**Hand-over after the visit: depth check for moulded housings**

The customer moulds connector housings. Their own automation team wants a two-lane hole depth inspection station beside each moulding cell, ten a year. Today an operator uses a hand gauge and misses short or blocked holes.

**The part.** Glass-filled PBT, 180 g, 88 x 40 mm in plan and 56 mm high. A neck 18 mm high stands on top, 7 mm off centre, with a bore of 22 mm, 20 mm deep from its rim. Two 4 mm holes, 10 mm deep, lie 21 mm to either side of the neck's axis. The underside has two 6.3 mm holes, 44 mm apart.

**What they need**
- Bore depth, repeatable within 0.01 mm. Pass or fail on both small holes, with a clear signal for each part.
- 600 parts an hour with one operator, loading one lane while the other measures.
- A blocked hole must not damage the measuring equipment.
- Regular zeroing on certified samples, without anyone laying them in.
- Up to 2 kg carried in each lane, for later parts.
- Parts rest 800 to 1,050 mm above the floor.
- Floor space 1,250 mm wide by 1,150 mm deep. At most 180 kg, because two people wheel it between cells.
- 230 V, at most 100 W, and shop air at 0.5 MPa.
- It must stand a 400 N palm on the stop button, 400 N from a hand leaning where parts sit, and a 100 N knock on anything that sticks out.
- Indoors, with abrasive glass dust.
- The operator's hands must be protected. Risk assessment to ISO 12100, electrics to EN 60204-1.

**Price aim:** 30,000 euros each.

**Our side:** machining, sheet metal and fitting in house. Foundries, moulders, welders, grinders, hardeners, platers and the automation distributors are all within a day's drive.

# The design

**What to measure from**

The hard number is 0.01 mm. If I fix a gauge to a head and lower it to a stop, the part's height, dirt on its seat and the head's stopping height all enter the reading. A moulded height can scatter by more than 0.01 mm on its own. So each gauge rides on a small sprung frame that lands on the neck's rim. A 6 mm pin goes on to the floor of the bore and lifts the gauge plunger, and only the difference between rim and floor is read.

The head travels 50 mm. The frame's hardened sleeve then sits 8 mm back from its free position, and the pin a further 5 mm, near the middle of a 10 mm gauge. Two springs of 0.53 N/mm, compressed 22 mm, land the frame with 2 x 0.53 x 22 = 23 N. On a blocked neck the pin is pushed back 33 mm. It gives 9.5 mm, then a clip meets a solid floor, and the frame has 26 mm to give the rest. The head's force never reaches the gauge.

The two small holes need only pass or fail. A sprung pin with a 3 mm nose enters each one and is pushed back 5 mm by a good hole or 15 mm by a blocked one, out of 18 mm available. A ring sensor tells the two apart. These pins do measure from the head, so the part must sit firmly.

**How many parts, and how they travel**

Clamping takes 0.3 s, the shuttle 1.2 s (300 mm at 250 mm/s) and the head 0.63 s, so a lane's moves in and out add up to about 4.3 s. I allow 3 s of handling a part. One part a lane gives 3600 / 7.3 = 490 an hour, which is too few. Two give 7200 / 10.3 = 700.

Carrying the head out to a fixed nest would put the gauges over the operator's hands. I move the parts instead, on a shuttle that runs under a fixed bridge. Each shuttle has two like fixtures 300 mm apart. While the front one is being loaded, the rear one stands under the head with certified samples in it, so zeroing needs only a dip of the head. The plates are 175 mm long, which leaves 125 mm between them.

The front plate runs on two size 15 profile rails with four blocks. A 400 N hand on the nest acts 22 mm behind the rear pair, which carries 400 x 84 / 62 = 542 N while the front pair is pulled up by 142 N. Plain rollers would lift off; these blocks hold both ways. The rear plate stands on two 20 x 12 mm C45 tie bars that run over rollers, set by eccentric studs to carry it level where it is gauged.

**Air, and what it must push**

Every move has two end positions. Four servo axes at roughly 1,500 euros each would take a fifth of the price, so I use air cylinders against stops.

- **Shuttle.** Bore 32, rod 12: 402 N out, 345 N in. Nine kilograms need only tens of newtons. At each end a shock absorber takes 0.3 J of motion plus at most 402 N x 7 mm, up to 3.1 J in all, before a stop bolt sets the position.
- **Head.** Two bore 32 cylinders give 804 N down and 603 N up. The head weighs about 6 kg, and all springs on blocked parts push back with about 100 N. Four 20 mm shafts in ball bushes guide it. Collars on the shafts land on urethane buffers on the bridge, so the cylinders' thrust closes within the bridge and stays out of the posts.
- **Clamp.** Two bore 16 cylinders on 48 mm levers give 9.6 N·m. At 44 mm from the shaft that is 219 N, or 55 N on each of four urethane bumpers, which press almost over the outer rest pads.

**Frame and pieces**

The table carries every lane and post position, so I want one plate drilled from one zero. At 1070 x 915 x 18 mm it weighs 48 kg in aluminium. In steel it would weigh 138 kg and use up most of the 180 kg. Precision-milled 6061 plate is sold flat, so only its edges and holes need machining.

At ten a year a welded frame would want a fixture, straightening and paint. Slot-8 aluminium profile needs sawing, drilling and tapping. The bridge is 15 mm plate on six 25 mm posts; the middle pair halves its span to 402.5 mm.

Most brackets, the nests and the probes' bars are milled from 6061. No casting pattern pays at these counts. Shuttle covers, trays and the guard's panels are lasered and folded. The pads, pins and sleeves that locate or gauge the part are hardened tool steel or shafting; the nest's walls and lead-in slopes are only anodised and will wear first. Guide rails, bushes, cylinders, gauges, valves, the control box and castors are bought.

**Hands, hoses and leads**

A guard door would cost time on every load. I use a two-hand start: a lane moves only while both buttons are held, and it may go on gauging once its shuttle is in and its head down. Letting go vents the shuttle and clamps, so they can be pushed back by hand. A check block holds the head where it is. The emergency stop also dumps the air.

Clamp hoses and sensor leads reach each shuttle through a link carrier in a shallow tray. Lines from the bridge go down the rear middle post. The gauge leads end at two amplifiers on the table; the rest pass chamfered holes in it to the valves and control box below.

**Putting it together**

Frame first, then table, posts, rails and cylinders. Risers and nests sit on two dowels, one in a round hole and one in a slot, so the dowel pitch may scatter. One rail of each lane is pushed against a lip and the second is set parallel to it. Shuttles and clamps follow. The heads are built on the bench and hung from the bridge, and the ball bushes go on after that, over shafts already standing in their seats, so they line themselves up. Buffers and collars follow. The guard's panels are screwed together on the bench and lowered over the whole, and nine screws hold them to the table. In service the guard comes off first; then a gauge lifts out through a 33 mm hole in the bridge.

**Against the brief**

- Depth within 0.01 mm: to be tested. The gauge resolves 0.001 mm.
- Small holes: to be tested; the switching windows are taught on the samples.
- Signal for each part: met, with a red and green lamp for each.
- 600 an hour: 700 by calculation; to be tested, since handling time is my assumption.
- Blocked hole: met, 35.5 mm of give for 33.
- Zeroing: met. It costs about 1.3 s with the buttons held.
- 2 kg a lane: met, provided the absorbers are bought for 3.1 J a stroke.
- Parts' resting height: met, 922 mm.
- Floor space: met, about 1,135 x 1,020 mm with castors swivelled outward.
- Mass: to be weighed. My first estimate was 140 kg, but the pieces add up to about 172 kg, 14 kg of it in the guard's panels. That leaves 8 kg for the light curtain and for the buttons' hoods and brackets.
- Power: met, 1.8 A at 24 V, or 43 W, plus a few watts for the light curtain and the power supply's own loss.
- Shop air: met, all cylinder forces above are reckoned at 0.5 MPa.
- EN 60204-1: to be tested. The inlet has a two-pole switch and fuse; the earth bond to the anodised frame must be measured. If the control box's screws don't make it, a lead from the box's earth stud to bared metal on the frame must be added.
- 400 N on the stop button: met, 400 x 37 / 90 = 164 MPa in a 3 mm S355 shelf.
- 400 N on a nest: met for strength. The worst case is the rear nest with the shuttle in, when it overhangs: 200 N x 247 mm on a bar weakened by its M5 hole gives about 130 MPa with the hand centred. With the hand over one part, a bar could take at most 450 N, or about 290 MPa, still under C45's 340. It dips 2 mm or more there, with the front plate's own bending, but the samples are not gauged in that position.
- 100 N knock: met on the link carrier's tow bracket. In 3 mm sheet it would hold on the carrier's centreline: 7,500 N·mm on 25.5 mm³ between the screw holes is 294 MPa, against 355. At the bracket's outer end the lever is 101 mm and the stress would be 396 MPa, so it could stay bent. It is therefore made of 4 mm sheet: 10,100 / (17 x 4² / 6) = 223 MPa. Other projecting pieces are to be tested.
- Glass dust: wipers and seals are fitted on the rails, ball bushes and rollers, but the plain bushes of the gauging pins and clamp shafts have none; life is to be tested, and if dust gets in there, those bushes need wipers too.
- Hands: missed until the buttons and the open front are made safe; the rest is to be settled in the risk assessment. Two-hand start protects the operator, not a second person, so fixed panels of 2 mm sheet close the sides, back and top. The outer buttons stand less than 200 mm from a shuttle at its loading end, so stopping time must be measured. These buttons must be hooded and moved out until a hand at 1.6 m/s can't reach the shuttle within that time. The free floor lets each go 96 mm sideways and 130 mm forward, to √(265² + 197²) - 20 = 310 mm from the shuttle, which is enough for 0.19 s. If the venting air takes longer, they must also go lower on the legs. Shuttles and clamps push much harder than the work needs. A regulator at each of their six valves can cut this. It must be set to a push that can't injure a hand at the open front, and that setting has yet to be found; the cycle must then be timed again and the parts' seating checked. The head can't be cut so far, since it lifts 6 kg and has to beat about 100 N of springs. A light curtain across the front must stop it within 0.18 s, the time a hand at 2 m/s takes over the 371 mm from the table's edge. That is for a curtain of 14 mm resolution; a coarser one leaves less. It won't slow the loading, since nothing moves unless both buttons are held.
- Price: not costed. Bought units and shop hours must be added up against the 30,000 euros before release. Air axes, profile frame, ready-milled plate and bought units serve it.

The model below doesn't have the light curtain or the hooded buttons yet. The buttons' brackets wait for the stopping time, and the curtain's bars need a place where no shuttle or hose breaks a beam. I won't release the station without them.

design.py (build123d, millimetres) builds the pieces and their assembly, and ends with product, the parts list, where each made piece names the folder of its shop programs. Part 1 of 4:

FILE: design.py
"""Two-lane hole depth inspection station.

x runs along the bridge, y along the lanes toward the operator. Sizes that end in _H are heights above the table top.
Each shuttle carries two like fixtures, one stroke apart: the front one takes the parts, the rear one keeps the masters
on which the head zeroes its gauges. A gauge reads the depth of each neck, two switched pins check the holes beside it,
and lamps at the front edge show which parts are good. Fixed panels close the sides, back and top, and a lane moves only while both start buttons are held.
"""
from math import acos, copysign, cos, hypot, radians, sin, tan

from build123d import *


# Metric threads: pitch, clearance hole, counterbore (diameter, depth)
PITCH = {3: 0.5, 4: 0.7, 5: 0.8, 6: 1, 8: 1.25, 12: 1.75}
CLEAR = {3: 3.4, 4: 4.5, 5: 5.5, 6: 6.6, 8: 9}
SINK = {3: (6, 5), 4: (8, 4.4), 5: (10, 5.5), 6: (11, 6.5), 8: (15, 8.5)}
LEAD_IN, THREAD_START = 0.5, 0.8
FUNNEL, FUNNEL_ANGLE = 2, 30  # the slope that leads a part into its nest
FUNNEL_DEPTH = FUNNEL / tan(radians(FUNNEL_ANGLE))
PIN_PRESS, BUSH_PRESS = 0.02, 0.03  # interference in an H7 hole
SLIP, REAMING = 0.02, 0.2  # what a shaft is ground under its H7 holes; what a drill leaves for the reamer
UNDERCUT = (1, 0.3)  # width and depth of a grinding relief
RUN = 0.04  # play of a bought bush on its shaft
SLOT_PLAY, SLOT_TRAVEL = 0.04, 2  # the room of a dowel in its slot, across and along

# Frame
TOP = 850
TABLE_X, TABLE_Y, TABLE_T = 1070, 915, 18
TABLE_SINK = (17, 10)
GRID, PROFILE_R, CORE_D, LIP = 40, 3, 6.8, 4  # slot-8 profile on a 40 grid
SLOT = [(4.1, 21), (4.1, 16), (10.5, 16), (10.5, 12.2), (5.8, 7.5)]
HOLLOW = [(7.3, 17.5), (7.3, 11), (12.5, 5.8), (12.5, -5.8), (7.3, -11), (7.3, -17.5)]
VOID, VOID_AT = 5, 15.2
KEY_HOLE_D, RAIL_TAP, LEG_TAP = 6.5, 20, 15  # a key reaches the end screws through the slots
CASTER_Z, CASTER_STEM, WHEEL_AT, WHEEL_D = 125, 12, (52, 38), 50
FOOT_PLATE, FOOT_PLATE_T, FOOT_PLATE_C = 92, 12, 4
LEG_Z = CASTER_Z + FOOT_PLATE_T
LEG_L = TOP - TABLE_T - LEG_Z
LEG_KEYS = ((GRID - LEG_L) / 2, (LEG_L - GRID) / 2)
LEG_X, LEG_Y = TABLE_X / 2 - GRID, (TABLE_Y - GRID) / 2
SIDE_L, CROSS_L = TABLE_Y - 2 * GRID, TABLE_X - 4 * GRID
LOWER_Z, UPPER_Z = LEG_Z + GRID / 2, TOP - TABLE_T - GRID / 2
BEARER_X, STRUT_Y = 209, -131
STRUT_L = CROSS_L / 2 - BEARER_X - GRID / 2

# Lanes
LANE_X, STROKE, SHUTTLE_SPEED, BRIDGE_Y = 236, 300, 250, 15
LOAD_Y = BRIDGE_Y + STROKE
RAIL_X, RAIL_Y, RAIL_L, RAIL, RAIL_PITCH, RAIL_SINK = 40, 224, 440, 15, 60, 5.3  # size 15 profile rail
RISER_W, RISER_H = 28, 24
RISER_LIP, RISER_DOWEL_Y, DOWEL_DEPTH = 2, 180, 8  # two dowels place each riser, and a groove its rail
RAIL_PLAY = 0.2  # in the groove: a lane's first rail is pushed against a lip, and the second is set parallel to it
RISER_SLOT_DEPTH = DOWEL_DEPTH + 1
BLOCK_W, BLOCK_L, BLOCK_TOP, BLOCK_BOLTS, BLOCK_YS = 34, 61, 28, 26, (22, 84)  # size 15 block
AXIS_H, CYLINDER_Y, CYLINDER_L, END_COVER_D, END_COVER_L = 30, -17, 374, 37, 30
BORE, PISTON_L, NOSE_D, NOSE_L, FOOT_T = 32, 14, 22, 16, 3  # barrel and piston
SPARE_STROKE = 5  # left in a cylinder, so that its air presses on the stop or on the parts
PORT_X, PORT_FACE, PORT_D, PORT_PITCH = 38, 16.5, 9.73, 0.907  # G1/8
SWITCH_L, SWITCH_INSET = 22, END_COVER_L + PISTON_L / 2  # a reed switch lies over the piston's magnet at each stop
PORT_YS = (-END_COVER_L / 2, END_COVER_L / 2 - CYLINDER_L)
DRIVE_Y, DRIVE_W, DRIVE_T, DRIVE_DROP, COUPLING_L = 41, 36, 12, 34, 28
STOP_X, STOP_W, STOP_BASE, STOP_FOOT, STOP_WALL = 66, 16, 8, (-39, 13), 12
STOP_H, STOP_TOP = 37, 46
ABSORBER_STROKE = 7
DOG_X, DOG_W, DOG_DROP, DOG_BOLTS = 69, 20, 22, 5
TIE_W, TIE_T, TIE_FRONT, TIE_REAR, TIE_END, TIE_TAP = 20, 12, (-53, -21), (76, 108), 7, 7
TIE_BOLTS = [(0, y) for y in TIE_FRONT + TIE_REAR] + [(0, STROKE + y) for y in TIE_FRONT]
ROLLER_AT, ROLLER_D, ROLLER_W, ROLLER_GAP, ROLLER_COLLAR, ROLLER_STUD = (42, -5), 16, 11, 0.6, 9, 16  # eccentric cam follower, size 6
LUG_T, LUG_W, LUG_FOOT, LUG_BOLTS = 8, 16, 40, [(22, 0), (34, 0)]

# Fixture, from the line of the two necks
PLATE_H, PLATE_T, PLATE_X, PLATE_Y, EAR_X, PLATE_R = 52, 10, 90, (-60, 115), (30, 78), 4.5
DECK_H = PLATE_H + PLATE_T
ROLLER_H = PLATE_H - TIE_T - ROLLER_D / 2
NEST_X, NEST_Y, NEST_T, NEST_FLOOR, NEST_R, NEST_DIP, NEST_PLAY = 100, (-29, 25), 38, 8, 8, 6, 1
TOWER, TOWER_AT, TOWER_R = (14, 21, 18), (93, 14.5), 3
PART_X, PART_TOP_H, PART_R = 50, 128, 5
PART_PLAN = [(88, -22, 2), (68, -22, 18)]
NECK_X, NECK_D, NECK_BORE, NECK_H, HOLE_DEPTH = 7, 28, 22, 146, 20
PIN_D, PAD_D, PAD_T, PAD_SHANK, LOCATOR_L, LOCATOR_NOSE, LOCATOR_TIP = 6, 10, 2, 7, 16, 3, 4
PART_H = DECK_H + NEST_FLOOR + PAD_T
SENSOR_BLOCK, SENSOR_BLOCK_Y, SENSOR_BLOCK_R = (152, 48, 18), 56, 8
SENSOR_D, SENSOR_HOLE, SENSOR_Y, SENSOR_Z = 4, 4.1, (19, 83), 12
HOOD_T, HOOD_Y, HOOD_RISE, HOOD_SIDE, HOOD_HOLE, HOOD_HOLE_AT = 1.5, (26, 115), 22, 23, 10, (96, 9.5)
SHAFT_Y, SHAFT_H, SHAFT_D, SHAFT_L, CLAMP_SWING = -48, 80, 10, 196, 30
SHAFT_FLAT = (4, 1)  # length and depth
PILLOW, PILLOW_T, PILLOW_C, PILLOW_BORE, PILLOW_BUSH_L, PILLOW_BOLTS = 24, 32, 6, 12, 25, 8.5
PILLOW_DOWEL, PILLOW_DOWEL_L, PILLOW_DOWEL_X = 3, 10, -8
ARM_X, MIDDLE_ARM_X, ARM_T, ARM_R, CROSS_PIN = 89, 15, 8, 3.5, 3
ARM = [(-9, -8), (-9, 8), (-5, 12), (-5, 56), (7, 68), (54, 68), (60, 62), (60, 58), (12, 58), (5, 51), (5, 12), (9, 8), (9, -8)]
LEVER = [(3.5, -13), (-1, -51), (-3.5, -54), (-8.5, -54), (-11.5, -51), (-6.5, -13)]
HEEL = [(6, -11), (-6, -11)]
PRESS_AT, LEVER_AT, PIVOT_D = (44, 58), (-6, -48), 5
BUMPER_L = SHAFT_H + PRESS_AT[1] - PART_TOP_H
TWIN_PAD = [(11, 0), (11, 12), (4, 28)]  # half width and reach
TWIN_PAD_T, TWIN_PAD_REACH, TWIN_PAD_BOLTS = 10, 23, 7
PRESS_XS = (-ARM_X, ARM_X, MIDDLE_ARM_X, MIDDLE_ARM_X - ARM_T / 2 - TWIN_PAD_REACH)  # two like bumpers to a part, each over a rest pad
SPACER_D, SPACER_BORE, SPACER_L = 16, 10.2, 6.3
HANGER_Y, HANGER_L, HANGER_FOOT, HANGER_DROP, HANGER_BOLTS = 92, 24, 8, 26, (-7.5, 7)
PIVOT_H = SHAFT_H + LEVER_AT[1]
CLAMP_BODY, CLAMP_PORTS, CLAMP_PORT_X, SOCKET = (-78, -14), (-66, -24), 24, 10

# Cable carriers
CARRIER_X, LINK_P, LINK_W, LINK_T, LINK_BAR, LINK_PLAY = 67, 35, 52, 22, 2.5, 1
FIRST_PIN_Y, FIXED_LINKS, LINK_ANGLES = -48, 6, (0, 0, 0, 0, 0, 30, 90, 150)
END_BOLTS = (12, 27)
TRAY_W, TRAY_T, TRAY_LIP, TRAY_Y = 58, 1.5, 10, (-85, 385)
LOWER_RUN_H = TRAY_T + LINK_T / 2
UPPER_RUN_H = LOWER_RUN_H + 2 * LINK_P
LAST_PIN_Y = FIRST_PIN_Y + (FIXED_LINKS + LINK_ANGLES.count(0)) * LINK_P
TOW_T, TOW_W, TOW_X, TOW_BOLTS = 4, 26, (86, 107, 195), (94, 7)
TOW_Y, TOW_RISE = LAST_PIN_Y - END_BOLTS[1] - LOAD_Y, UPPER_RUN_H - LINK_T / 2 - PLATE_H

# Bridge
POST_X, POST_Y, POST_D, CEILING_H, END_TAP = 402.5, 66, 25, 427, 18
POST_SEAT, GUIDE_SEAT, ROD_SEAT = 2, 3, 1.5  # depths of the H7 seats that place posts, guide shafts and probe rods
POST_L = CEILING_H + 2 * POST_SEAT
HOLDER, HOLDER_T, HOLDER_R, HOLDER_BOLTS, HOLDER_D, HOLDER_TOP = 55, 8, 6, 20.5, 47, 35
SLIT, HOLDER_SLIT_Z, HOLDER_SCREW_AT, CLAMP_SEAT = 1.5, 16, (18, 27), 6
HOLDER_SLIT_X, HOLDER_SAW_D, HOLDER_SAW_AT = -6, 50, (5, 41.5)  # both slits run on past the bore's axis
HOLDER_TURNS = (45, -45, 45, 45, 45, 45)
BRIDGE_L, BRIDGE_W, BRIDGE_T, BRIDGE_C = 856, 182, 15, 10
BRIDGE_H = CEILING_H + BRIDGE_T
GAUGE_HOLE_D, KNOB_SLOT, DUCT_PITCH, DUCT_TAP = 33, (42, 18), 147, 8
GUIDE_X, GUIDE_Y, GUIDE_D, GUIDE_L, LIFT = 106, 47.5, 20, 250 + GUIDE_SEAT, 50
BIG_BUSH = dict(shaft=20, body=32, length=42, flange=42, thick=8, bolts=15.2, m=5, sink=5.1)  # LMK20
SMALL_BUSH = dict(shaft=8, body=15, length=45, flange=25, thick=5, bolts=8.5, m=3, sink=3.1)  # LMK8L
COLLAR_D, COLLAR_T, COLLAR_SCREW_X, BUFFER_T, BUFFER_BORE = 44, 10, 15, 12, 21
LIFT_BODY, LIFT_L, LIFT_BOLTS, LIFT_PORTS, LIFT_PORT_X, LIFT_SOCKET = 45, 83, 17, (10, 73), 36, 12  # bore 32 compact cylinder
LIFT_CAP, LIFT_GROOVE_X, LIFT_THREAD, JOINT_L = 7, 9, 14, 44
LIFT_SWITCHES = (LIFT_CAP + PISTON_L / 2, LIFT_CAP + PISTON_L / 2 + LIFT)  # beside the piston's magnet, head up and head down
LOWERING_STEM = 34
CLIP_DROP, CLIP_TAB, CLIP_BOLT, CLIP_TAP = 5, 2.4, 10, 9.5

# Head and probes
HEAD_L, HEAD_W, HEAD_T, HEAD_C, HEAD_H = 256, 142, 12, 6, 263
HEAD_TOP_H = HEAD_H + HEAD_T
ROD_Y, ROD_D, ROD_TAP, BAR_W, BAR_L, BAR_T, BAR_C, FOOT_BAR_H, TOP_BAR_H = 56, 8, 9, 20, 130, 8, 3, 192, 322
ROD_H = FOOT_BAR_H + BAR_T
ROD_L = TOP_BAR_H - ROD_H + 2 * ROD_SEAT
SLEEVE_D, SLEEVE_T, SLEEVE_SHANK, SLEEVE_NECK, SLEEVE_L = 26, 4, 12, 11.5, 32
BUSH_D, BUSH_L, CLIP_D, CLIP_T, GROOVE_W, PIN_HOLE = 8, 8, 5, 0.7, 0.75, 8.5  # DIN 6799 size 5
CUP_D, CUP_L, CUP_THREAD, CUP_PITCH, SPIGOT_L, SPIGOT_THREAD, RELIEF = 26, 34, 14, 1, 18, 9, (12.5, 2)  # inside
CUP_FLOOR, CUP_HOLE = 8, 7.5  # the pin passes the floor without touching it
GRIP_L, GRIP_SLIT, GRIP_SCREW_AT, STEM_D = 30, 20, (7.5, 23), 8  # 8 mm gauge stem
CLIP_H = TOP_BAR_H - CUP_L + CUP_FLOOR
# A blocked neck pushes a pin back by 33: the pin gives 9.5 up to its own stop, and the frame, with 26, gives the rest.
PROBE_H, PROBE_L, PROBE_FLOAT, FRAME_FLOAT = 163, 140, 9.5, 26
GAUGE_H, GAUGE_L, GAUGE_RANGE, GAUGE_LEAD_H = 318, 82, 10, 392
PRESSERS, PRESSER_H, PRESSER_L, PRESSER_FLOAT = [(-21, -8), (21, -1)], PROBE_H, 153, 18  # 5 back in a good hole, 15 on a blocked one
PRESSER_NOSE, SIDE_HOLE = (3, 12), (4, 10)  # diameter and length
PILLAR_D, PILLAR_L, PILLAR_Y, YOKE_L = 14, 31, 25, 66
YOKE_TOP_H = HEAD_TOP_H + PILLAR_L + BAR_T
DEPTH_SWITCH, DEPTH_BOLTS, DEPTH_LEAD = (14, 28, 40), 10.5, 32
HUB, HUB_Y, HUB_BOLTS, HUB_PORTS, HUB_SOCKET = (66, 18, 16), 61, 27, [(9, 11), (19, 5)], 4
LIMIT_Y = 27
FRAME_SPRING = dict(wire=1, outer=12, active_coils=14, free_length=72, fitted_length=HEAD_H - SMALL_BUSH["thick"] - ROD_H)
PROBE_SPRING = dict(wire=0.6, outer=10, active_coils=5, free_length=18.5, fitted_length=round(TOP_BAR_H + BAR_T - SPIGOT_L - CLIP_H - CLIP_T, 1))  # 2.6 N when gauging; it seats round the stem bore
PRESSER_SPRING = dict(wire=0.6, outer=9, active_coils=9, free_length=36, fitted_length=PILLAR_L - CLIP_T)

# Amplifier cover, buttons, and what hangs under the table
COVER_Y, COVER_L, COVER_W, COVER_H, PANEL, FLANGE_W, FLANGE_C, COVER_BOLTS = -231.5, 157, 95, 118, 5, 32, 10, (64, 47.5)
AMP_X, AMP_Y, AMP, AMP_BOLTS, AMP_LEAD_H = 19, -253, (24, 120, 17), 45, 8
HOSE_HOLE_X, HOSE_HOLE_D, LEAD_HOLE_Y, LEAD_HOLE_D = 75, 43, -372, 33
BUTTON_BOX, BUTTON_DROP, BUTTON_Y, SHELF_T, SHELF_W, SHELF_L, SHELF_RISE, SHELF_HOLE = 68, 54, 40, 3, 60, 68, 28, 20
SHELF_BOLT_Z = UPPER_Z - TOP + BUTTON_DROP
RESULT_BOX, RESULT_DROP, RESULT_BOLTS = (140, 40, 40), 10, 60
RESULT_H = UPPER_Z - TOP - RESULT_DROP
BOX, BOX_Y, BOX_T, BOX_RIM, BOX_PAD, LID_T, LID_BOLTS = (450, 300, 150), 255, 1.5, 16, 6, 10, (216, 100)
BOX_H, LID_Z = -TABLE_T - GRID - BOX[1] / 2, -BOX[2] - LID_T
ENTRY, ENTRY_AT, ENTRY_PITCH, ENTRY_WAYS = (286, 14), 128, 10, 28
INLET, INLET_AT, EARTH_AT, LID_EARTH_AT = (47, 28), (40, 105), (-10, 60), (-192, -70)  # IEC 60320 C14 with switch and fuse
DIN_L, DIN_YS, DIN_BOLTS, DIN_BOSS = 380, (50, -72), 183, 11.5
DIN_Z = DIN_BOSS + 7.5  # TS 35 x 7.5
TERMINALS, SUPPLY, CONTROLLER, RELAY = (312, 70, 55), (55, 90, 100), (200, 100, 75), (45, 100, 120)  # width, height, depth
DEVICE_X = dict(supply=-150, controller=-10, relay=135)
VALVES_Y, VALVES, VALVE_PITCH, VALVE_PORTS, VALVE_BOLTS = -290, (190, 80, 44), 18, (20, 34), (86, 22)
LIFT_VALVES, CHECK_L, REGULATOR_T = (3, 4), 36, 22
AIR_AT, AIR_BOLTS, AIR_Z = (340, -280), 46, 75

# Guard: fixed panels on the sides, back and top, their feet outward on the table's edge
GUARD_T, GUARD_H, GUARD_FOOT, GUARD_LAP, GUARD_RIM = 2, 550, 30, 20, 25
GUARD_X, GUARD_BACK = TABLE_X / 2 - GUARD_FOOT, GUARD_FOOT - TABLE_Y / 2  # outer faces of the walls
GUARD_L, GUARD_Y = TABLE_Y - GUARD_FOOT + GUARD_T, (GUARD_FOOT - GUARD_T) / 2  # the top's length along y, and its middle
GUARD_ROW, FOOT_AT, LAP_AT, RIM_AT = (-350, 0, 350), 18, 11, -13


def both(x, y):
    return [(-x, y), (x, y)]


def along(x, y):
    return [(x, -y), (x, y)]


def corners(x, y):
    return both(x, -y) + both(x, y)


def around(centres, spots):
    return [(a + x, b + y) for a, b in centres for x, y in spots]


def mirrored(spots):
    return [p for s in spots for p in both(*s)]


# Hole patterns
CENTRE = [(0, 0)]
LANES = both(LANE_X, 0)
POSTS = [(x, y) for x in (-POST_X, 0, POST_X) for y in (-POST_Y, POST_Y)]
HEADS = around(LANES, [(NECK_X, 0)])
STATIONS = both(PART_X, 0)
LEG_BOLTS = around(both(LEG_X, LEG_Y), both(GRID / 2, 0))
LONG_SLOT_BOLTS = mirrored([(LEG_X + GRID / 2, -392), (BEARER_X, -91), (BEARER_X, -305)])
STRUT_BOLTS = both(403, STRUT_Y)
FOOT_BOLTS = around([((GRID - FOOT_PLATE) / 2,) * 2], [(0, 0), (GRID, 0), (0, GRID)])
TIE_MOUNTS = mirrored([(428, -402), (428, 205), (300, STRUT_Y), (178, STRUT_Y), (128, STRUT_Y), (128, -218), (128, -321), (128, LEAD_HOLE_Y), (50, LEAD_HOLE_Y)]) + [(0, -321)]
RAIL_BOLTS = [(0, RAIL_PITCH * (k - 3.5)) for k in range(8)]
RISER_DOWELS = along(0, RISER_DOWEL_Y)
CYLINDER_FOOT_BOLTS = both(24, -19)
CYLINDER_BOLTS = [(x, CYLINDER_Y + at) for x, y in CYLINDER_FOOT_BOLTS for at in (y, -CYLINDER_L - y)]
STOP_YS = (BRIDGE_Y + SHAFT_Y - PILLOW / 2, LOAD_Y + SHAFT_Y + PILLOW / 2)
STOP_BOLTS = [(0, 3), (0, -11)]
CARRIER_BOLTS = both(END_BOLTS[0], FIRST_PIN_Y - END_BOLTS[1])
TRAY_BOLTS = [(0, TRAY_Y[1] - 8)]
BLOCKS = [p for y in BLOCK_YS for p in both(RAIL_X, y)]
BLOCK_HOLES = corners(BLOCK_BOLTS / 2, BLOCK_BOLTS / 2)
DRIVE_BOLTS = both(12, 0)
NEST_BOLTS, DOWELS = both(PART_X, -2), both(62, -15)
PADS, LOCATORS = both(38, -7) + [(0, 11)], both(22, -2)
SENSOR_BLOCK_BOLTS, HOOD_BOLTS = both(66, 12), both(80, 108)
PILLOW_HOLES = around(both(STOP_X, SHAFT_Y), along(0, PILLOW_BOLTS))
PILLOW_DOWELS, DOG_HOLES = both(STOP_X + PILLOW_DOWEL_X, SHAFT_Y), around(both(DOG_X, SHAFT_Y), both(DOG_BOLTS, 0))
TWIN_PAD_HOLES = both(TWIN_PAD_BOLTS, TWIN_PAD_T / 2)
ROLLER_BOLTS = mirrored(around([ROLLER_AT], LUG_BOLTS))
HANGER_HOLES = around(both(ARM_X + HANGER_BOLTS[0], HANGER_Y), along(0, HANGER_BOLTS[1]))
DUCT_BOLTS = [(DUCT_PITCH * (k - 2.5), BRIDGE_T / 2) for k in range(6)]
LEAD_CLIPS = around(HEADS, around([(0, 55)], STATIONS + CENTRE))
CLIP_BOLTS = around(LEAD_CLIPS, [(CLIP_BOLT, 0)])
PILLARS = around(PRESSERS, along(0, PILLAR_Y))
BOX_BOLTS, DIN_HOLES = both(BEARER_X, -40) + both(BEARER_X, -110), [p for y in DIN_YS for p in both(DIN_BOLTS, y)]
GUARD_FEET = [p for n in GUARD_ROW for p in both(GUARD_X + FOOT_AT, GUARD_Y + n) + [(n, GUARD_BACK - FOOT_AT)]]
GUARD_LAPS = [p for n in GUARD_ROW for p in both(GUARD_X - LAP_AT, n)]
GUARD_RIMS = [(n, RIM_AT) for n in GUARD_ROW]

# Features. A face is named by the way it looks and by its coordinate; spots give the other two coordinates.
UP, DOWN = (Align.CENTER, Align.CENTER, Align.MIN), (Align.CENTER, Align.CENTER, Align.MAX)
CUT = Mode.SUBTRACT


def on_face(face, at, spots):
    axis = "XYZ".index(face[1])
    normal = [float(face[0] + "1") * (k == axis) for k in range(3)]
    across = (1, 0, 0) if axis else (0, 1, 0)
    return Locations(*[Plane((*s[:axis], at, *s[axis:]), across, normal).location for s in spots])


def block(x, y, z, mode=Mode.ADD):
    """A box between limits; a single number is a centred width."""
    spans = [sorted(s) if isinstance(s, tuple) else (-s / 2, s / 2) for s in (x, y, z)]
    with Locations(tuple(sum(s) / 2 for s in spans)):
        Box(*(b - a for a, b in spans), mode=mode)


def boss(face, at, spots, d, height):
    with on_face(face, at, spots):
        Cylinder(d / 2, height, align=UP)


def hexagon(face, at, spots, flats, height, mode=Mode.ADD):
    with BuildSketch(*[Plane(p) for p in on_face(face, at, spots).locations], mode=Mode.PRIVATE) as sketch:
        RegularPolygon(flats / 2, 6, major_radius=False)
    extrude(sketch.sketch, amount=height, mode=mode)


def drill(face, at, spots, d, depth):
    with on_face(face, at, spots):
        Cylinder(d / 2, depth, align=DOWN, mode=CUT)


def bore(face, at, spots, d, depth, both_ends=False):
    """A hole with a lead-in, for a pin, bush, shaft or cable."""
    far = [(d / 2, LEAD_IN - depth), (d / 2 + LEAD_IN, -depth)] if both_ends else [(d / 2, -depth)]
    cutter = revolve(Plane.XZ * outline([(0, 0), (d / 2 + LEAD_IN, 0), (d / 2, -LEAD_IN), *far, (0, -depth)]), Axis.Z, mode=Mode.PRIVATE)
    with on_face(face, at, spots):
        add(cutter, mode=CUT)


def dowel_hole(face, at, spots, d, depth):
    """A blind reamed hole, drilled a little deeper."""
    bore(face, at, spots, d, depth)
    drill(face, at, spots, round(d - REAMING, 1), depth + 2)


def dowel_slot(spot, toward, depth):
    """Up from z = 0, with a lead-in. It points at the round hole of the other dowel, so that the pitch of the two may scatter."""
    with BuildSketch(mode=Mode.PRIVATE) as slot:
        SlotCenterPoint(spot, Vector(spot) + (Vector(toward) - Vector(spot)).normalized() * SLOT_TRAVEL / 2, PIN_D + SLOT_PLAY)
    extrude(slot.sketch, amount=depth, mode=CUT)
    extrude(Pos(Z=LEAD_IN) * slot.sketch, amount=LEAD_IN, dir=(0, 0, -1), taper=-45, mode=CUT)


def tap(face, at, spots, m, depth):
    """A blind thread, drilled three pitches deeper."""
    drill(face, at, spots, m, depth)
    drill(face, at, spots, round(m - PITCH[m] + 0.01, 1), depth + 3 * PITCH[m])


def counterbore(face, at, spots, m, through, sink=None):
    drill(face, at, spots, CLEAR[m], through)
    drill(face, at, spots, *(sink or SINK[m]))


def pinch(at, m, radius, seat=CLAMP_SEAT):
    """The hole of a clamp screw, across a slit that lies in the XZ plane."""
    drill("-Y", -radius, [at], m, 2 * radius)
    counterbore("-Y", -radius, [at], m, radius, (SINK[m][0], radius - seat))


def symmetric(half):
    return half + [(-x, y) for x, y in reversed(half)]


def outline(points, inside_r=0):
    """A polygon, its inside corners rounded for the cutter."""
    if sum(a[0] * b[1] - a[1] * b[0] for a, b in zip(points, points[1:] + points[:1])) < 0:
        points = points[::-1]
    turns = zip(points[-1:] + points[:-1], points, points[1:] + points[:1])
    inside = [b for a, b, c in turns if (b[0] - a[0]) * (c[1] - b[1]) < (b[1] - a[1]) * (c[0] - b[0])]
    with BuildSketch(mode=Mode.PRIVATE) as sketch:
        Polygon(*points, align=None)
        if inside_r:
            fillet([v for v in sketch.vertices() if any(hypot(v.X - x, v.Y - y) < 0.01 for x, y in inside)], inside_r)
    return sketch.sketch


def clipped(length, width, corner):
    """A rectangle with chamfered corners."""
    with BuildSketch(mode=Mode.PRIVATE) as sketch:
        Rectangle(length, width)
        chamfer(sketch.vertices(), corner)
    return sketch.sketch


def bent(inner_corners, points, t):
    """The section of a bent sheet: radius t at the inner corners, 2 t at the outer ones beside them."""
    with BuildSketch(mode=Mode.PRIVATE) as sketch:
        add(outline(points))
        for x, y in inner_corners:
            inner, outer = sketch.vertices().sort_by_distance((x, y, 0))[:2]
            fillet(outer, 2 * t)
            fillet(sketch.vertices().sort_by_distance(inner)[0], t)
    return sketch.sketch


def channel(width, height, t):
    return bent(both(width / 2 - t, t), symmetric([(width / 2, 0), (width / 2, height), (width / 2 - t, height), (width / 2 - t, t)]), t)


def rims(piece, d):
    return [e for e in piece.edges().filter_by(GeomType.CIRCLE) if abs(e.radius - d / 2) < 0.001]


# Frame

def cores(cells):
    return both(GRID / 2, 0) if cells == 2 else CENTRE


def profile(cells):
    slot = outline(symmetric(SLOT))
    hollow = outline(symmetric(HOLLOW))
    with BuildSketch(mode=Mode.PRIVATE) as sketch:
        RectangleRounded(cells * GRID, GRID, PROFILE_R)
        for x, _ in cores(cells):
            for angle in [0, 180] + [90] * (x <= 0) + [-90] * (x >= 0):
                with Locations((x, 0)):
                    add(slot, rotation=angle, mode=CUT)
        with Locations(*cores(cells)):
            Circle(CORE_D / 2, mode=CUT)
        with Locations(*corners(VOID_AT + (cells - 1) * GRID / 2, VOID_AT)):
            RectangleRounded(VOID, VOID, 1, mode=CUT)
        if cells == 2:
            add(hollow, mode=CUT)
    return sketch.sketch


def member(cells, length, thread, keys_x=(), keys_y=()):
    """A length of profile along z, tapped at both ends, with key holes across it."""
    with BuildPart() as piece:
        extrude(profile(cells), amount=length / 2, both=True)
        drill("+Z", length / 2, cores(cells), 8, thread)
        drill("-Z", -length / 2, cores(cells), 8, thread)
        for z in keys_x:
            drill("+X", GRID, [(0, z)], KEY_HOLE_D, 2 * GRID)
        for z in keys_y:
            drill("+Y", GRID / 2, around(cores(cells), [(0, z)]), KEY_HOLE_D, GRID)
    return piece.part


def make_leg():
    return member(2, LEG_L, LEG_TAP, LEG_KEYS, LEG_KEYS)


def make_side_rail():
    return member(2, SIDE_L, RAIL_TAP, [STRUT_Y])


def make_cross_rail():
    return member(1, CROSS_L, RAIL_TAP, keys_y=(-BEARER_X, BEARER_X))


def make_bearer():
    return member(1, SIDE_L, RAIL_TAP, [STRUT_Y])


def make_strut():
    return member(1, STRUT_L, RAIL_TAP)


def make_foot_plate():
    with BuildPart() as piece:
        extrude(clipped(FOOT_PLATE, FOOT_PLATE, FOOT_PLATE_C), amount=FOOT_PLATE_T)
        counterbore("-Z", 0, FOOT_BOLTS, 8, FOOT_PLATE_T)  # three holes let one plate serve both hands
        drill("-Z", 0, CENTRE, CASTER_STEM, FOOT_PLATE_T)
    return piece.part


def make_table_plate():
    stops = around(both(STOP_X, STOP_YS[0]), STOP_BOLTS) + around(both(STOP_X, STOP_YS[1]), [(x, -y) for x, y in STOP_BOLTS])
    rails = around(LANES, both(RAIL_X, RAIL_Y))
    with BuildPart() as piece:
        Box(TABLE_X, TABLE_Y, TABLE_T, align=DOWN)
        counterbore("+Z", 0, LEG_BOLTS + LONG_SLOT_BOLTS + STRUT_BOLTS, 8, TABLE_T, TABLE_SINK)
        bore("+Z", 0, both(HOSE_HOLE_X, STRUT_Y), HOSE_HOLE_D, TABLE_T, True)  # chamfered, so that no line chafes
        bore("+Z", 0, [(0, LEAD_HOLE_Y)], LEAD_HOLE_D, TABLE_T, True)
        tap("+Z", 0, around(around([(0, BRIDGE_Y)], POSTS), corners(HOLDER_BOLTS, HOLDER_BOLTS)) + around(LANES, CYLINDER_BOLTS), 6, 12)
        bore("+Z", 0, around([(0, BRIDGE_Y)], POSTS), POST_D, POST_SEAT)
        dowel_hole("+Z", 0, around(rails, RISER_DOWELS), PIN_D - PIN_PRESS, DOWEL_DEPTH)  # tight here, a slip fit in the risers
        tap("+Z", 0, TIE_MOUNTS + around(LANES, stops + ROLLER_BOLTS) + around([(0, COVER_Y)], corners(*COVER_BOLTS)) + GUARD_FEET, 5, 11)
        tap("+Z", 0, around(rails, RAIL_BOLTS) + around(both(CARRIER_X, 0), CARRIER_BOLTS + TRAY_BOLTS)
            + around(both(AMP_X, AMP_Y), along(0, AMP_BOLTS)), 4, 10)
        tap("-Z", -TABLE_T, around([(0, VALVES_Y)], corners(*VALVE_BOLTS)) + around([AIR_AT], along(0, AIR_BOLTS)), 5, 11)
    return piece.part


def make_caster_body():
    with BuildPart() as piece:
        revolve(Plane.XZ * outline([(0, 34), (37, 34), (43, 54), (43, 63), (40, 66), (33, 66), (33, 70), (12, 70), (12, 96), (33, 96),
                                    (36, 100), (36, 110), (32, 110), (32, 114), (36, 114), (36, CASTER_Z), (0, CASTER_Z)]), Axis.Z)
        revolve(Rot(0, 0, -112) * (Plane.XZ * outline([(31, 58), (42, 58), (45, 64), (45, 94), (35, 106), (31, 106)])), Axis.Z, 44)  # the rib opposite the wheel
        extrude(Plane.YZ * outline([(30, 52), (71, 52), (70, 66), (58, 98), (44, 108), (30, 108)]), amount=20, both=True)  # hood of the wheel
        extrude(Plane.XZ.offset(-30) * outline(symmetric([(23, 38), (23, 56), (20, 64)])), amount=-39)  # cheeks, with a step under the hood
        boss("+X", -23, [WHEEL_AT], 34, 46)
        drill("+X", 16, [WHEEL_AT], WHEEL_D + 6, 32)
        boss("+X", -25, [WHEEL_AT], 10, 50)
        with BuildSketch(Plane.XY.offset(75)):  # the thumbwheel that lowers the foot
            Circle(28)
            with PolarLocations(29, 10):
                Circle(5.5, mode=CUT)
        extrude(amount=13)
        drill("-Z", 34, CENTRE, 20, 24)
        boss("+Z", CASTER_Z, CENTRE, CASTER_STEM, FOOT_PLATE_T - 0.5)
    return piece.part


def make_caster_foot():
    with BuildPart() as piece:
        revolve(Plane.XZ * outline([(0, 0), (37, 0), (37, 13), (35, 13), (35, 16), (27, 24), (10, 24), (10, 58), (0, 58)]), Axis.Z)
    return piece.part


def make_slot_nut(m):
    with BuildPart() as piece:
        extrude(Plane.XZ * outline(symmetric([(9.5, 0), (9.5, -3.5), (6, -7)])), amount=10, both=True)
        drill("+Z", 0, CENTRE, m, 7)
    return piece.part


# Lanes

def make_riser():
    hole, slot = RISER_DOWELS
    with BuildPart() as piece:
        Box(RISER_W, RAIL_L, RISER_H + RISER_LIP, align=UP)
        block(RAIL + RAIL_PLAY, RAIL_L, (RISER_H, RISER_H + RISER_LIP), CUT)
        drill("+Z", RISER_H, RAIL_BOLTS, CLEAR[4], RISER_H)
        bore("-Z", 0, [hole], PIN_D, RISER_H)
        dowel_slot(slot, hole, RISER_SLOT_DEPTH)
    return piece.part


def rail_section(play=0):
    half = [(7.5, 0), (7.5, 4), (5.5, 6), (5.5, 9), (7.5, 11), (7.5, 13.5), (6, RAIL + play)]
    return Plane.XZ * outline(symmetric([(x + play, z) for x, z in half]))


def make_rail():
    with BuildPart() as piece:
        extrude(rail_section(), amount=RAIL_L / 2, both=True)
        counterbore("+Z", RAIL, RAIL_BOLTS, 4, RAIL, (7.5, RAIL_SINK))
    return piece.part


def make_rail_block():
    with BuildPart() as piece:
        block(BLOCK_W, 40, (4.3, BLOCK_TOP))
        block(BLOCK_W - 1, BLOCK_L, (4.8, BLOCK_TOP - 1))  # end caps and wipers
        extrude(rail_section(RUN), amount=BLOCK_L, both=True, mode=CUT)
        drill("+Z", BLOCK_TOP, BLOCK_HOLES, 4, 6)
    return piece.part


def make_shuttle_cylinder():
    """Along -y from the front cover's face, ports toward +x."""
    with BuildPart() as piece:
        boss("-Y", 0, CENTRE, BORE + 2, CYLINDER_L)
        boss("-Y", NOSE_L, CENTRE, NOSE_D, CYLINDER_L + 2 * NOSE_L)
        for y in PORT_YS:
            boss("-Y", y + END_COVER_L / 2, CENTRE, END_COVER_D, END_COVER_L)
            drill("+X", END_COVER_D / 2, [(y, 0)], 17, END_COVER_D / 2 - PORT_FACE)
            drill("+X", PORT_FACE, [(y, 0)], PORT_D, 8)
        drill("+Y", SPARE_STROKE - END_COVER_L, CENTRE, BORE, STROKE + PISTON_L + 2 * SPARE_STROKE)
        drill("+Y", NOSE_L, CENTRE, 12 + RUN, NOSE_L + END_COVER_L)
    return piece.part


COUPLING_Y = LOAD_Y + DRIVE_Y - DRIVE_T / 2 - COUPLING_L
ROD_END = COUPLING_Y + 10 - CYLINDER_Y


def make_shuttle_rod():
    with BuildPart() as piece:
        boss("-Y", -END_COVER_L, CENTRE, BORE - 2, PISTON_L)
        for y in (2, 9):  # piston seals
            boss("-Y", -END_COVER_L - y, CENTRE, BORE - RUN, 3)
        boss("+Y", -END_COVER_L, CENTRE, 12, END_COVER_L + ROD_END - 20)
        boss("-Y", ROD_END, CENTRE, 10, 20)  # M10 x 1.25
    return piece.part


def make_speed_controller():
    """A meter-in elbow; x = 0 is the cylinder's axis."""
    with BuildPart() as piece:
        boss("-X", PORT_FACE, CENTRE, PORT_D, 6)
        hexagon("+X", PORT_FACE, CENTRE, 14, 10)
        boss("+X", 26, CENTRE, 13, 19)
        boss("+X", 45, CENTRE, 8, 8)
        boss("-Y", 0, [(PORT_X, 0)], 11, 2 * SOCKET)
    return piece.part


def make_band_switch():
    """The switch stands off on a holder, so that its end reaches over the cylinder's cover."""
    with BuildPart() as piece:
        boss("+Y", -4, CENTRE, BORE + 4, 8)
        block((-24, 20), 8, 6)  # holder, and the lugs of the band
        boss("+Z", -5, [(-21, 0)], 5, 10)  # band screw
        block((END_COVER_D / 2 + 0.5, 28), SWITCH_L, 8)
        drill("+Y", 4, CENTRE, BORE + 2, 8)
    return piece.part


def make_cylinder_foot():
    with BuildPart() as piece:
        with BuildSketch(Plane.XZ):
            Polygon((-29, 0), (29, 0), (29, FOOT_T), (15, AXIS_H + 8), (-15, AXIS_H + 8), (-29, FOOT_T), align=None)
            with Locations((0, AXIS_H)):
                Circle(17)
                Circle(NOSE_D / 2 + 0.1, mode=CUT)
        extrude(amount=-FOOT_T)
        block(58, (-28, 0), (0, FOOT_T))
        drill("+Z", FOOT_T, CYLINDER_FOOT_BOLTS, CLEAR[6], FOOT_T)
    return piece.part


def make_shuttle_coupling():
    with BuildPart() as piece:
        hexagon("+Z", 0, CENTRE, 17, 10)
        boss("+Z", 10, CENTRE, 24, COUPLING_L - 10)
        boss("+Z", COUPLING_L, CENTRE, 10, 20)
        drill("-Z", 0, CENTRE, 10, 12)
    return piece.part


def make_drive_bracket():
    with BuildPart() as piece:
        Box(DRIVE_W, DRIVE_T, DRIVE_DROP, align=DOWN)
        drill("+Y", DRIVE_T / 2, [(0, AXIS_H - PLATE_H)], 10.5, DRIVE_T)
        tap("+Z", 0, DRIVE_BOLTS, 5, 10)
    return piece.part


def make_stop_bracket():
    """y = 0 is where the dog comes to rest."""
    with BuildPart() as piece:
        block(STOP_W, STOP_FOOT, (0, STOP_BASE))
        block(STOP_W, (STOP_FOOT[0], STOP_FOOT[0] + STOP_WALL), (0, STOP_TOP))
        drill("+Z", STOP_BASE, STOP_BOLTS, CLEAR[5], STOP_BASE)
        drill("-Y", STOP_FOOT[0], [(0, STOP_H)], 10, STOP_WALL)  # M10 x 1
    return piece.part


def make_stop_bolt():
    with BuildPart() as piece:
        boss("-Y", 0, CENTRE, 10, 50)
        hexagon("-Y", -50, CENTRE, 13, 6)
    return piece.part


def make_absorber():
    with BuildPart() as piece:
        boss("-Y", -5, CENTRE, 10, 48)
        hexagon("-Y", -53, CENTRE, 8, 4)
        drill("+Y", -5, CENTRE, 3 + RUN, 10)
        drill("+Y", -15, CENTRE, 7, ABSORBER_STROKE + 4)
    return piece.part


def make_absorber_plunger():
    with BuildPart() as piece:
        boss("-Y", 0, CENTRE, 8, 4)
        boss("-Y", 0, CENTRE, 3, 15 + ABSORBER_STROKE)
        boss("-Y", -15 - ABSORBER_STROKE, CENTRE, 7 - RUN, 4)
    return piece.part


def make_dog():
    with BuildPart() as piece:
        Box(DOG_W, PILLOW, DOG_DROP, align=DOWN)
        drill("-Z", -DOG_DROP, both(DOG_BOLTS, 0), CLEAR[4], DOG_DROP)
    return piece.part


def make_tie_bar():
    """Carries the rear fixture. Its underside is unbroken, and lies on a roller through the whole stroke."""
    with BuildPart() as piece:
        block(TIE_W, (TIE_BOLTS[0][1] - TIE_END, TIE_BOLTS[-1][1] + TIE_END), (-TIE_T, 0))
        tap("+Z", 0, TIE_BOLTS, 5, TIE_TAP)
    return piece.part


def make_roller_bracket():
    """Stands at the end of a rail, under the masters' nest when the head zeroes on them."""
    with BuildPart() as piece:
        block((0, LUG_FOOT), LUG_W, (0, LUG_T))
        block((0, LUG_T), LUG_W, (0, RISER_H + RAIL))
        drill("+Z", LUG_T, LUG_BOLTS, CLEAR[5], LUG_T)
        bore("-X", 0, [(0, ROLLER_H)], ROLLER_COLLAR, LUG_T)
    return piece.part


def make_roller_stud():
    """Its collar is 0.4 off centre: with the shuttle in, it is turned until the roller just touches the bar."""
    with BuildPart() as piece:
        boss("+Z", 0, CENTRE, 6, ROLLER_STUD)
        boss("+Z", 0, CENTRE, ROLLER_COLLAR - SLIP, LUG_T - 0.5)
        boss("-Z", 0, CENTRE, 8, ROLLER_W + 2 * ROLLER_GAP)
        for z in (0, -ROLLER_W - ROLLER_GAP - RUN):  # side plates
            boss("-Z", z, CENTRE, 11, ROLLER_GAP - RUN)
        hexagon("+Z", -ROLLER_W - 2 * ROLLER_GAP, CENTRE, 3, 3, CUT)
    return piece.part


# Fixture

def make_shuttle_plate():
    half = [(PLATE_X, PLATE_Y[1]), (PLATE_X, NEST_Y[1]), (NEST_X, NEST_Y[1]), (NEST_X, NEST_Y[0]), (EAR_X[1], NEST_Y[0]),
            (EAR_X[1], PLATE_Y[0]), (EAR_X[0], PLATE_Y[0]), (EAR_X[0], NEST_Y[0])]
    with BuildPart() as piece:
        extrude(outline(symmetric(half), PLATE_R), amount=PLATE_T)
        fillet([piece.edges().filter_by(Axis.Z).sort_by_distance(p)[0] for p in both(NEST_X, NEST_Y[0])], NEST_R)
        counterbore("+Z", PLATE_T, around(BLOCKS, BLOCK_HOLES) + HANGER_HOLES, 4, PLATE_T)
        counterbore("+Z", PLATE_T, mirrored([(RAIL_X, y) for y in TIE_FRONT + TIE_REAR]) + around([(0, DRIVE_Y)], DRIVE_BOLTS), 5, PLATE_T)
        drill("+Z", PLATE_T, PILLOW_HOLES, 3, PLATE_T)
        drill("+Z", PLATE_T, NEST_BOLTS + around([(0, SENSOR_BLOCK_Y)], SENSOR_BLOCK_BOLTS), 5, PLATE_T)
        drill("+Z", PLATE_T, HOOD_BOLTS + DOG_HOLES + around(both(TOW_BOLTS[0], TOW_Y), along(0, TOW_BOLTS[1])), 4, PLATE_T)
        bore("+Z", PLATE_T, DOWELS, PIN_D - PIN_PRESS, PLATE_T)  # tight here, a slip fit in the nest
        bore("+Z", PLATE_T, PILLOW_DOWELS, PILLOW_DOWEL - PIN_PRESS, PLATE_T)
    return piece.part


def part_plan(play=0, rectangles=PART_PLAN):
    with BuildSketch(mode=Mode.PRIVATE) as sketch:
        for length, y0, y1 in rectangles:
            with Locations((0, (y0 + y1) / 2)):
                RectangleRounded(length + 2 * play, y1 - y0 + 2 * play, PART_R + play)
    return sketch.sketch


def funnel(mouth, top):
    extrude(Pos(Z=top - FUNNEL_DEPTH) * mouth, amount=FUNNEL_DEPTH, taper=-FUNNEL_ANGLE, mode=CUT)


DIP_FUNNEL_X, DIP_FUNNEL_Y = (11, 72), PART_PLAN[0][1] - NEST_PLAY + FUNNEL


def make_nest():
    hole, slot = DOWELS
    with BuildPart() as piece:
        block(2 * NEST_X, NEST_Y, (0, NEST_T))
        fillet(piece.edges().filter_by(Axis.Z).group_by(Axis.Y)[0], NEST_R)
        fillet(piece.edges().filter_by(Axis.Z).group_by(Axis.Y)[-1], TOWER_R)
        for x, y in STATIONS:
            extrude(Pos(x, y, NEST_FLOOR) * part_plan(NEST_PLAY), amount=NEST_T, mode=CUT)
            for rectangle in PART_PLAN:
                funnel(Pos(x, y) * part_plan(NEST_PLAY, [rectangle]), NEST_T)
        block(2 * EAR_X[1], (NEST_Y[0], NEST_Y[0] / 2), (NEST_T - NEST_DIP, NEST_T), CUT)
        with BuildSketch(mode=Mode.PRIVATE) as dips:  # the lowered rear wall has its own slope
            with Locations(*both(sum(DIP_FUNNEL_X) / 2, DIP_FUNNEL_Y)):
                SlotCenterToCenter(DIP_FUNNEL_X[1] - DIP_FUNNEL_X[0], 2 * FUNNEL)
        funnel(dips.sketch, NEST_T - NEST_DIP)
        counterbore("+Z", NEST_FLOOR, NEST_BOLTS, 5, NEST_FLOOR)
        bore("+Z", NEST_FLOOR, [hole] + around(STATIONS, PADS + LOCATORS), PIN_D, NEST_FLOOR, True)
        dowel_slot(slot, hole, NEST_FLOOR)
        tap("+Z", NEST_T, both(*TOWER_AT), 4, 9)
        drill("+Y", NEST_Y[1], both(PART_X, SENSOR_Z), CLEAR[4], NEST_Y[1] - PART_PLAN[1][2])
    return piece.part


def make_guide_tower():
    with BuildPart() as piece:
        with BuildSketch():
            RectangleRounded(*TOWER[:2], TOWER_R)
        extrude(amount=TOWER[2] - FUNNEL_DEPTH)
        extrude(piece.faces().sort_by(Axis.Z)[-1], amount=FUNNEL_DEPTH, taper=FUNNEL_ANGLE)
        counterbore("+Z", TOWER[2], CENTRE, 4, TOWER[2])
    return piece.part


def make_rest_pad():
    with BuildPart() as piece:
        boss("+Z", -PAD_SHANK, CENTRE, PIN_D + PIN_PRESS, PAD_SHANK - UNDERCUT[0])
        chamfer(piece.edges().sort_by(Axis.Z)[0], LEAD_IN)
        boss("-Z", 0, CENTRE, PIN_D - 2 * UNDERCUT[1], UNDERCUT[0])
        boss("+Z", 0, CENTRE, PAD_D, PAD_T)
    return piece.part


def make_locating_pin():
    r = (PIN_D + PIN_PRESS) / 2
    with BuildPart() as piece:
        revolve(Plane.XZ * outline([(0, 0), (r - LEAD_IN, 0), (r, LEAD_IN), (r, LOCATOR_L - LOCATOR_NOSE),
                                    (LOCATOR_TIP / 2, LOCATOR_L), (0, LOCATOR_L)]), Axis.Z)
    return piece.part


def make_workpiece():
    top = PART_TOP_H - PART_H
    half, rear = PART_PLAN[0][0] / 2, PART_PLAN[0][1]
    with BuildPart() as piece:
        extrude(part_plan(), amount=top)
        boss("+Z", top, [(NECK_X, 0)], NECK_D - 2, NECK_H - PART_TOP_H)
        for z in (0, 9):
            boss("+Z", top + z, [(NECK_X, 0)], NECK_D + 1, 4)
        drill("+Z", NECK_H - PART_H, [(NECK_X, 0)], NECK_BORE, HOLE_DEPTH)
        drill("+Z", top, around([(NECK_X, 0)], PRESSERS), *SIDE_HOLE)
        block((-2, 18), (16, 30), (top - 12, top))
        for x in range(-30, 6, 7):  # ribs
            for z in (top - 14, top - 28):
                block((x, x + 5), (rear, rear + 5), (z, z + 11), CUT)
        block((8, 36), (rear, rear + 9), (top - 28, top - 3), CUT)
        boss("+X", 8, [(rear + 7, top - 16)], 12, 22)
        for side in (-1, 1):
            block((side * half, side * (half - 4)), (rear + 6, -4), (top - 26, top - 4), CUT)
        drill("-Z", 0, LOCATORS, PIN_D + 0.3, 9)  # play for the scatter of a moulded pitch
    return piece.part


def make_sensor_block():
    length, width, height = SENSOR_BLOCK
    with BuildPart() as piece:
        with BuildSketch():
            RectangleRounded(length, width, SENSOR_BLOCK_R)
        extrude(amount=height)
        counterbore("+Z", height, SENSOR_BLOCK_BOLTS, 5, height)
        drill("+Y", width / 2, both(PART_X, SENSOR_Z), SENSOR_HOLE, width)
        drill("+Y", width / 2, both(PART_X, SENSOR_Z), CLEAR[6], width / 3)
        drill("+Z", height, STATIONS, 3, height - SENSOR_Z)
    return piece.part


def make_shuttle_cover():
    with BuildPart() as piece:
        section = Plane((0, HOOD_Y[0], HOOD_RISE + HOOD_T), (1, 0, 0), (0, 1, 0)) * channel(2 * PLATE_X, HOOD_SIDE, HOOD_T)
        extrude(section, amount=HOOD_Y[1] - HOOD_Y[0])
        drill("+Z", HOOD_RISE + HOOD_T, HOOD_BOLTS, CLEAR[4], HOOD_T)
        drill("+X", PLATE_X, [HOOD_HOLE_AT], HOOD_HOLE, 2 * PLATE_X)
    return piece.part


def make_grommet():
    with BuildPart() as piece:
        boss("-Z", 0, CENTRE, HOOD_HOLE, HOOD_T)
        boss("+Z", 0, CENTRE, HOOD_HOLE + 3, 1.5)
        boss("-Z", -HOOD_T, CENTRE, HOOD_HOLE + 1.2, 1.5)
        drill("+Z", 1.5, CENTRE, HOOD_HOLE - 2, 5)
    return piece.part

def make_pillow_block():
    """One dowel places it, and the shaft turns it into line with its twin before the screws go in from above."""
    with BuildPart() as piece:
        Box(PILLOW, PILLOW, PILLOW_T, align=UP)
        chamfer(piece.edges().filter_by(Axis.X).group_by(Axis.Z)[-1], PILLOW_C)
        bore("+X", PILLOW / 2, [(0, SHAFT_H - DECK_H)], PILLOW_BORE, PILLOW, True)
        counterbore("+Z", PILLOW_T, along(0, PILLOW_BOLTS), 3, PILLOW_T)
        dowel_hole("-Z", 0, [(PILLOW_DOWEL_X, 0)], PILLOW_DOWEL, PILLOW_DOWEL_L / 2 + 1)
    return piece.part


def make_clamp_shaft():
    """The flat at one end looks the same way as the mouths of the cross holes."""
    r, (flat_l, flat_depth) = (SHAFT_D - SLIP) / 2, SHAFT_FLAT
    with BuildPart() as piece:
        Cylinder(r, SHAFT_L)
        chamfer(rims(piece, 2 * r), LEAD_IN)
        bore("-Y", -r, [(0, z) for z in (-ARM_X, MIDDLE_ARM_X, ARM_X)], CROSS_PIN, SHAFT_D)
        block(SHAFT_D, (-r, flat_depth - r), (SHAFT_L / 2 - flat_l, SHAFT_L / 2), CUT)
    return piece.part


def arm(lower_end):
    with BuildPart() as piece:
        extrude(Plane.YZ * outline(ARM + lower_end, ARM_R), amount=ARM_T / 2, both=True)
        bore("+X", ARM_T / 2, CENTRE, SHAFT_D, ARM_T, True)
        bore("-Y", ARM[0][0], CENTRE, CROSS_PIN, 2 * SHAFT_D)
        drill("-Z", PRESS_AT[1], [(0, PRESS_AT[0])], 4, 12)
        if lower_end is LEVER:
            bore("+X", ARM_T / 2, [LEVER_AT], PIVOT_D, ARM_T, True)
        else:
            drill("+X", ARM_T / 2, around([PRESS_AT], TWIN_PAD_HOLES), CLEAR[4], ARM_T)
    return piece.part


def make_lever_arm():
    return arm(LEVER)


def make_middle_arm():
    return arm(HEEL)


def make_twin_pad():
    """Reaches along -x from the middle arm's side, and holds a bumper over the other part."""
    with BuildPart() as piece:
        extrude(outline([(-reach, y) for y, reach in symmetric(TWIN_PAD)]), amount=TWIN_PAD_T)
        drill("-Z", 0, [(-TWIN_PAD_REACH, 0)], 4, TWIN_PAD_T)
        tap("+X", 0, TWIN_PAD_HOLES, 4, 9.5)
    return piece.part


def make_bumper():
    with BuildPart() as piece:
        boss("-Z", 0, CENTRE, ARM_T, BUMPER_L)
        boss("+Z", 0, CENTRE, 4, 8)
    return piece.part


def make_shaft_spacer():
    return make_tube(SPACER_D, SPACER_BORE, SPACER_L)


def make_hanger():
    with BuildPart() as piece:
        block(ARM_T, HANGER_L, (-HANGER_DROP, 0))
        block((-ARM_T / 2 - HANGER_FOOT, 0), HANGER_L, (-HANGER_FOOT, 0))
        drill("+Z", 0, along(*HANGER_BOLTS), 4, HANGER_FOOT)
        bore("+X", ARM_T / 2, [(0, PIVOT_H - PLATE_H)], PIVOT_D, ARM_T)
    return piece.part


def make_clamp_cylinder():
    """Along -y from its pivot. Each speed controller has a through tee, which passes the air on to the twin cylinder."""
    with BuildPart() as piece:
        extrude(Plane.XZ.offset(-CLAMP_BODY[1]) * clipped(20, 20, 2), amount=CLAMP_BODY[1] - CLAMP_BODY[0])
        for z in (-10, 10):  # switch grooves
            block(4, CLAMP_BODY, (z - 1, z + 1), CUT)
        block(16, (CLAMP_BODY[1], 6), 12)
        block(ARM_T + 0.2, (CLAMP_BODY[1], 6), 12, CUT)
        drill("+X", 8, CENTRE, PIVOT_D + RUN, 16)
        for y in CLAMP_PORTS:
            hexagon("+X", 10, [(y, 0)], 8, 5)
            boss("+X", 15, [(y, 0)], 7.5, 16)
            boss("+X", 31, [(y, 0)], 5, 7)
            boss("+Y", y - SOCKET, [(CLAMP_PORT_X, 0)], 9, 2 * SOCKET)
            drill("-Y", y - SOCKET, [(CLAMP_PORT_X, 0)], 4, 2 * SOCKET)
        drill("-Y", CLAMP_BODY[0], CENTRE, 6 + RUN, 14)
        drill("-Y", CLAMP_BODY[0] + 14, CENTRE, 16, 38)
    return piece.part


def make_clamp_rod():
    eye = SHAFT_Y + LEVER_AT[0] - HANGER_Y
    with BuildPart() as piece:
        block(16, (eye - 6, eye + 24), 12)
        block(ARM_T + 0.2, (eye - 6, eye + 12), 12, CUT)
        drill("+X", 8, [(eye, 0)], PIVOT_D + RUN, 16)
        boss("+Y", eye + 24, CENTRE, 6, CLAMP_BODY[0] + SPARE_STROKE - eye - 10)
        boss("+Y", CLAMP_BODY[0] + 14 + SPARE_STROKE, CENTRE, 16 - RUN, 8)
    return piece.part


# Cable carriers

def link(eyes=True, studs=True):
    """Along y from pin to pin. An end link has a floor with two holes in place of one joint."""
    mid, half, r = LINK_P / 2, LINK_W / 2, LINK_T / 2
    with BuildPart() as piece:
        if eyes:
            boss("+X", -half, CENTRE, LINK_T, LINK_W)
            block(LINK_W, (0, mid), LINK_T)
            block(LINK_W - 5.8, LINK_T + 1, LINK_T, CUT)
            drill("+X", half, CENTRE, 6.2, LINK_W)
        if studs:
            boss("+X", 3.1 - half, [(LINK_P, 0)], LINK_T, LINK_W - 6.2)
            block(LINK_W - 6.2, (mid, LINK_P), LINK_T)
            boss("+X", -half, [(LINK_P, 0)], 6, LINK_W)
        block(LINK_W, (r + 0.5 if eyes else 0, LINK_P - r - 0.5 if studs else LINK_P), LINK_T)
        block(LINK_W - 12, 4 * LINK_P, LINK_T, CUT)
        if eyes and studs:
            for z in (-r, r - LINK_BAR):
                block(LINK_W, (mid - 6, mid + 6), (z, z + LINK_BAR))
        else:
            z, y, span = (r, END_BOLTS[1], (mid - 6, LINK_P)) if eyes else (LINK_BAR - r, LINK_P - END_BOLTS[1], (0, mid + 6))
            block(LINK_W, span, (z - LINK_BAR, z))
            drill("+Z", z, both(END_BOLTS[0], y), CLEAR[4], LINK_BAR)
    return piece.part


def make_carrier_link():
    return link()


def make_carrier_fixed_end():
    return link(eyes=False)


def make_carrier_moving_end():
    return link(studs=False)


def make_carrier_tray():
    with BuildPart() as piece:
        extrude(Plane.XZ.offset(-TRAY_Y[1]) * channel(TRAY_W, TRAY_LIP, TRAY_T), amount=TRAY_Y[1] - TRAY_Y[0])
        drill("+Z", TRAY_T, CARRIER_BOLTS + TRAY_BOLTS, CLEAR[4], TRAY_T)
    return piece.part


def make_tow_bracket():
    (start, web, end), t = TOW_X, TOW_T
    section = [(start, -t), (web + t, -t), (web + t, TOW_RISE - t), (end, TOW_RISE - t), (end, TOW_RISE), (web, TOW_RISE), (web, 0), (start, 0)]
    with BuildPart() as piece:
        extrude(Plane.XZ * bent([section[2], section[6]], section, t), amount=TOW_W / 2, both=True)
        drill("+Z", 0, along(*TOW_BOLTS), CLEAR[4], t)
        drill("+Z", TOW_RISE, around([(LANE_X - CARRIER_X, 0)], both(END_BOLTS[0], 0)), CLEAR[4], t)
    return piece.part


# Bridge

def make_post_holder():
    """The slit lies along +x, toward a corner of the flange."""
    bolt = hypot(HOLDER_BOLTS, HOLDER_BOLTS)
    with BuildPart() as piece:
        with BuildSketch():
            RectangleRounded(HOLDER, HOLDER, HOLDER_R, rotation=45)
        extrude(amount=HOLDER_T)
        boss("+Z", 0, CENTRE, HOLDER_D, HOLDER_TOP)
        bore("+Z", HOLDER_TOP, CENTRE, POST_D, HOLDER_TOP)
        drill("+Z", HOLDER_T, both(bolt, 0) + along(0, bolt), CLEAR[6], HOLDER_T)
        block((HOLDER_SLIT_X, HOLDER_D), HOLDER, (HOLDER_SLIT_Z, HOLDER_SLIT_Z + SLIT), CUT)
        block((0, HOLDER_D), SLIT, (HOLDER_SLIT_Z, HOLDER_TOP), CUT)
        drill("+Y", SLIT / 2, [HOLDER_SAW_AT], HOLDER_SAW_D, SLIT)
        pinch(HOLDER_SCREW_AT, 5, HOLDER_D / 2)
    return piece.part


def tapped_bar(d, length, m, depth, faces):
    with BuildPart() as piece:
        Cylinder(d / 2, length, align=UP)
        chamfer(rims(piece, d), LEAD_IN)
        for face in faces:
            tap(face, length * (face == "+Z"), CENTRE, m, depth)
    return piece.part


def make_post():
    return tapped_bar(POST_D, POST_L, 8, END_TAP, ["+Z"])


def make_guide_shaft():
    """Its lower half never enters the bush, and is where it is gripped against its screw."""
    return tapped_bar(GUIDE_D, GUIDE_L, 8, END_TAP, ["-Z"])
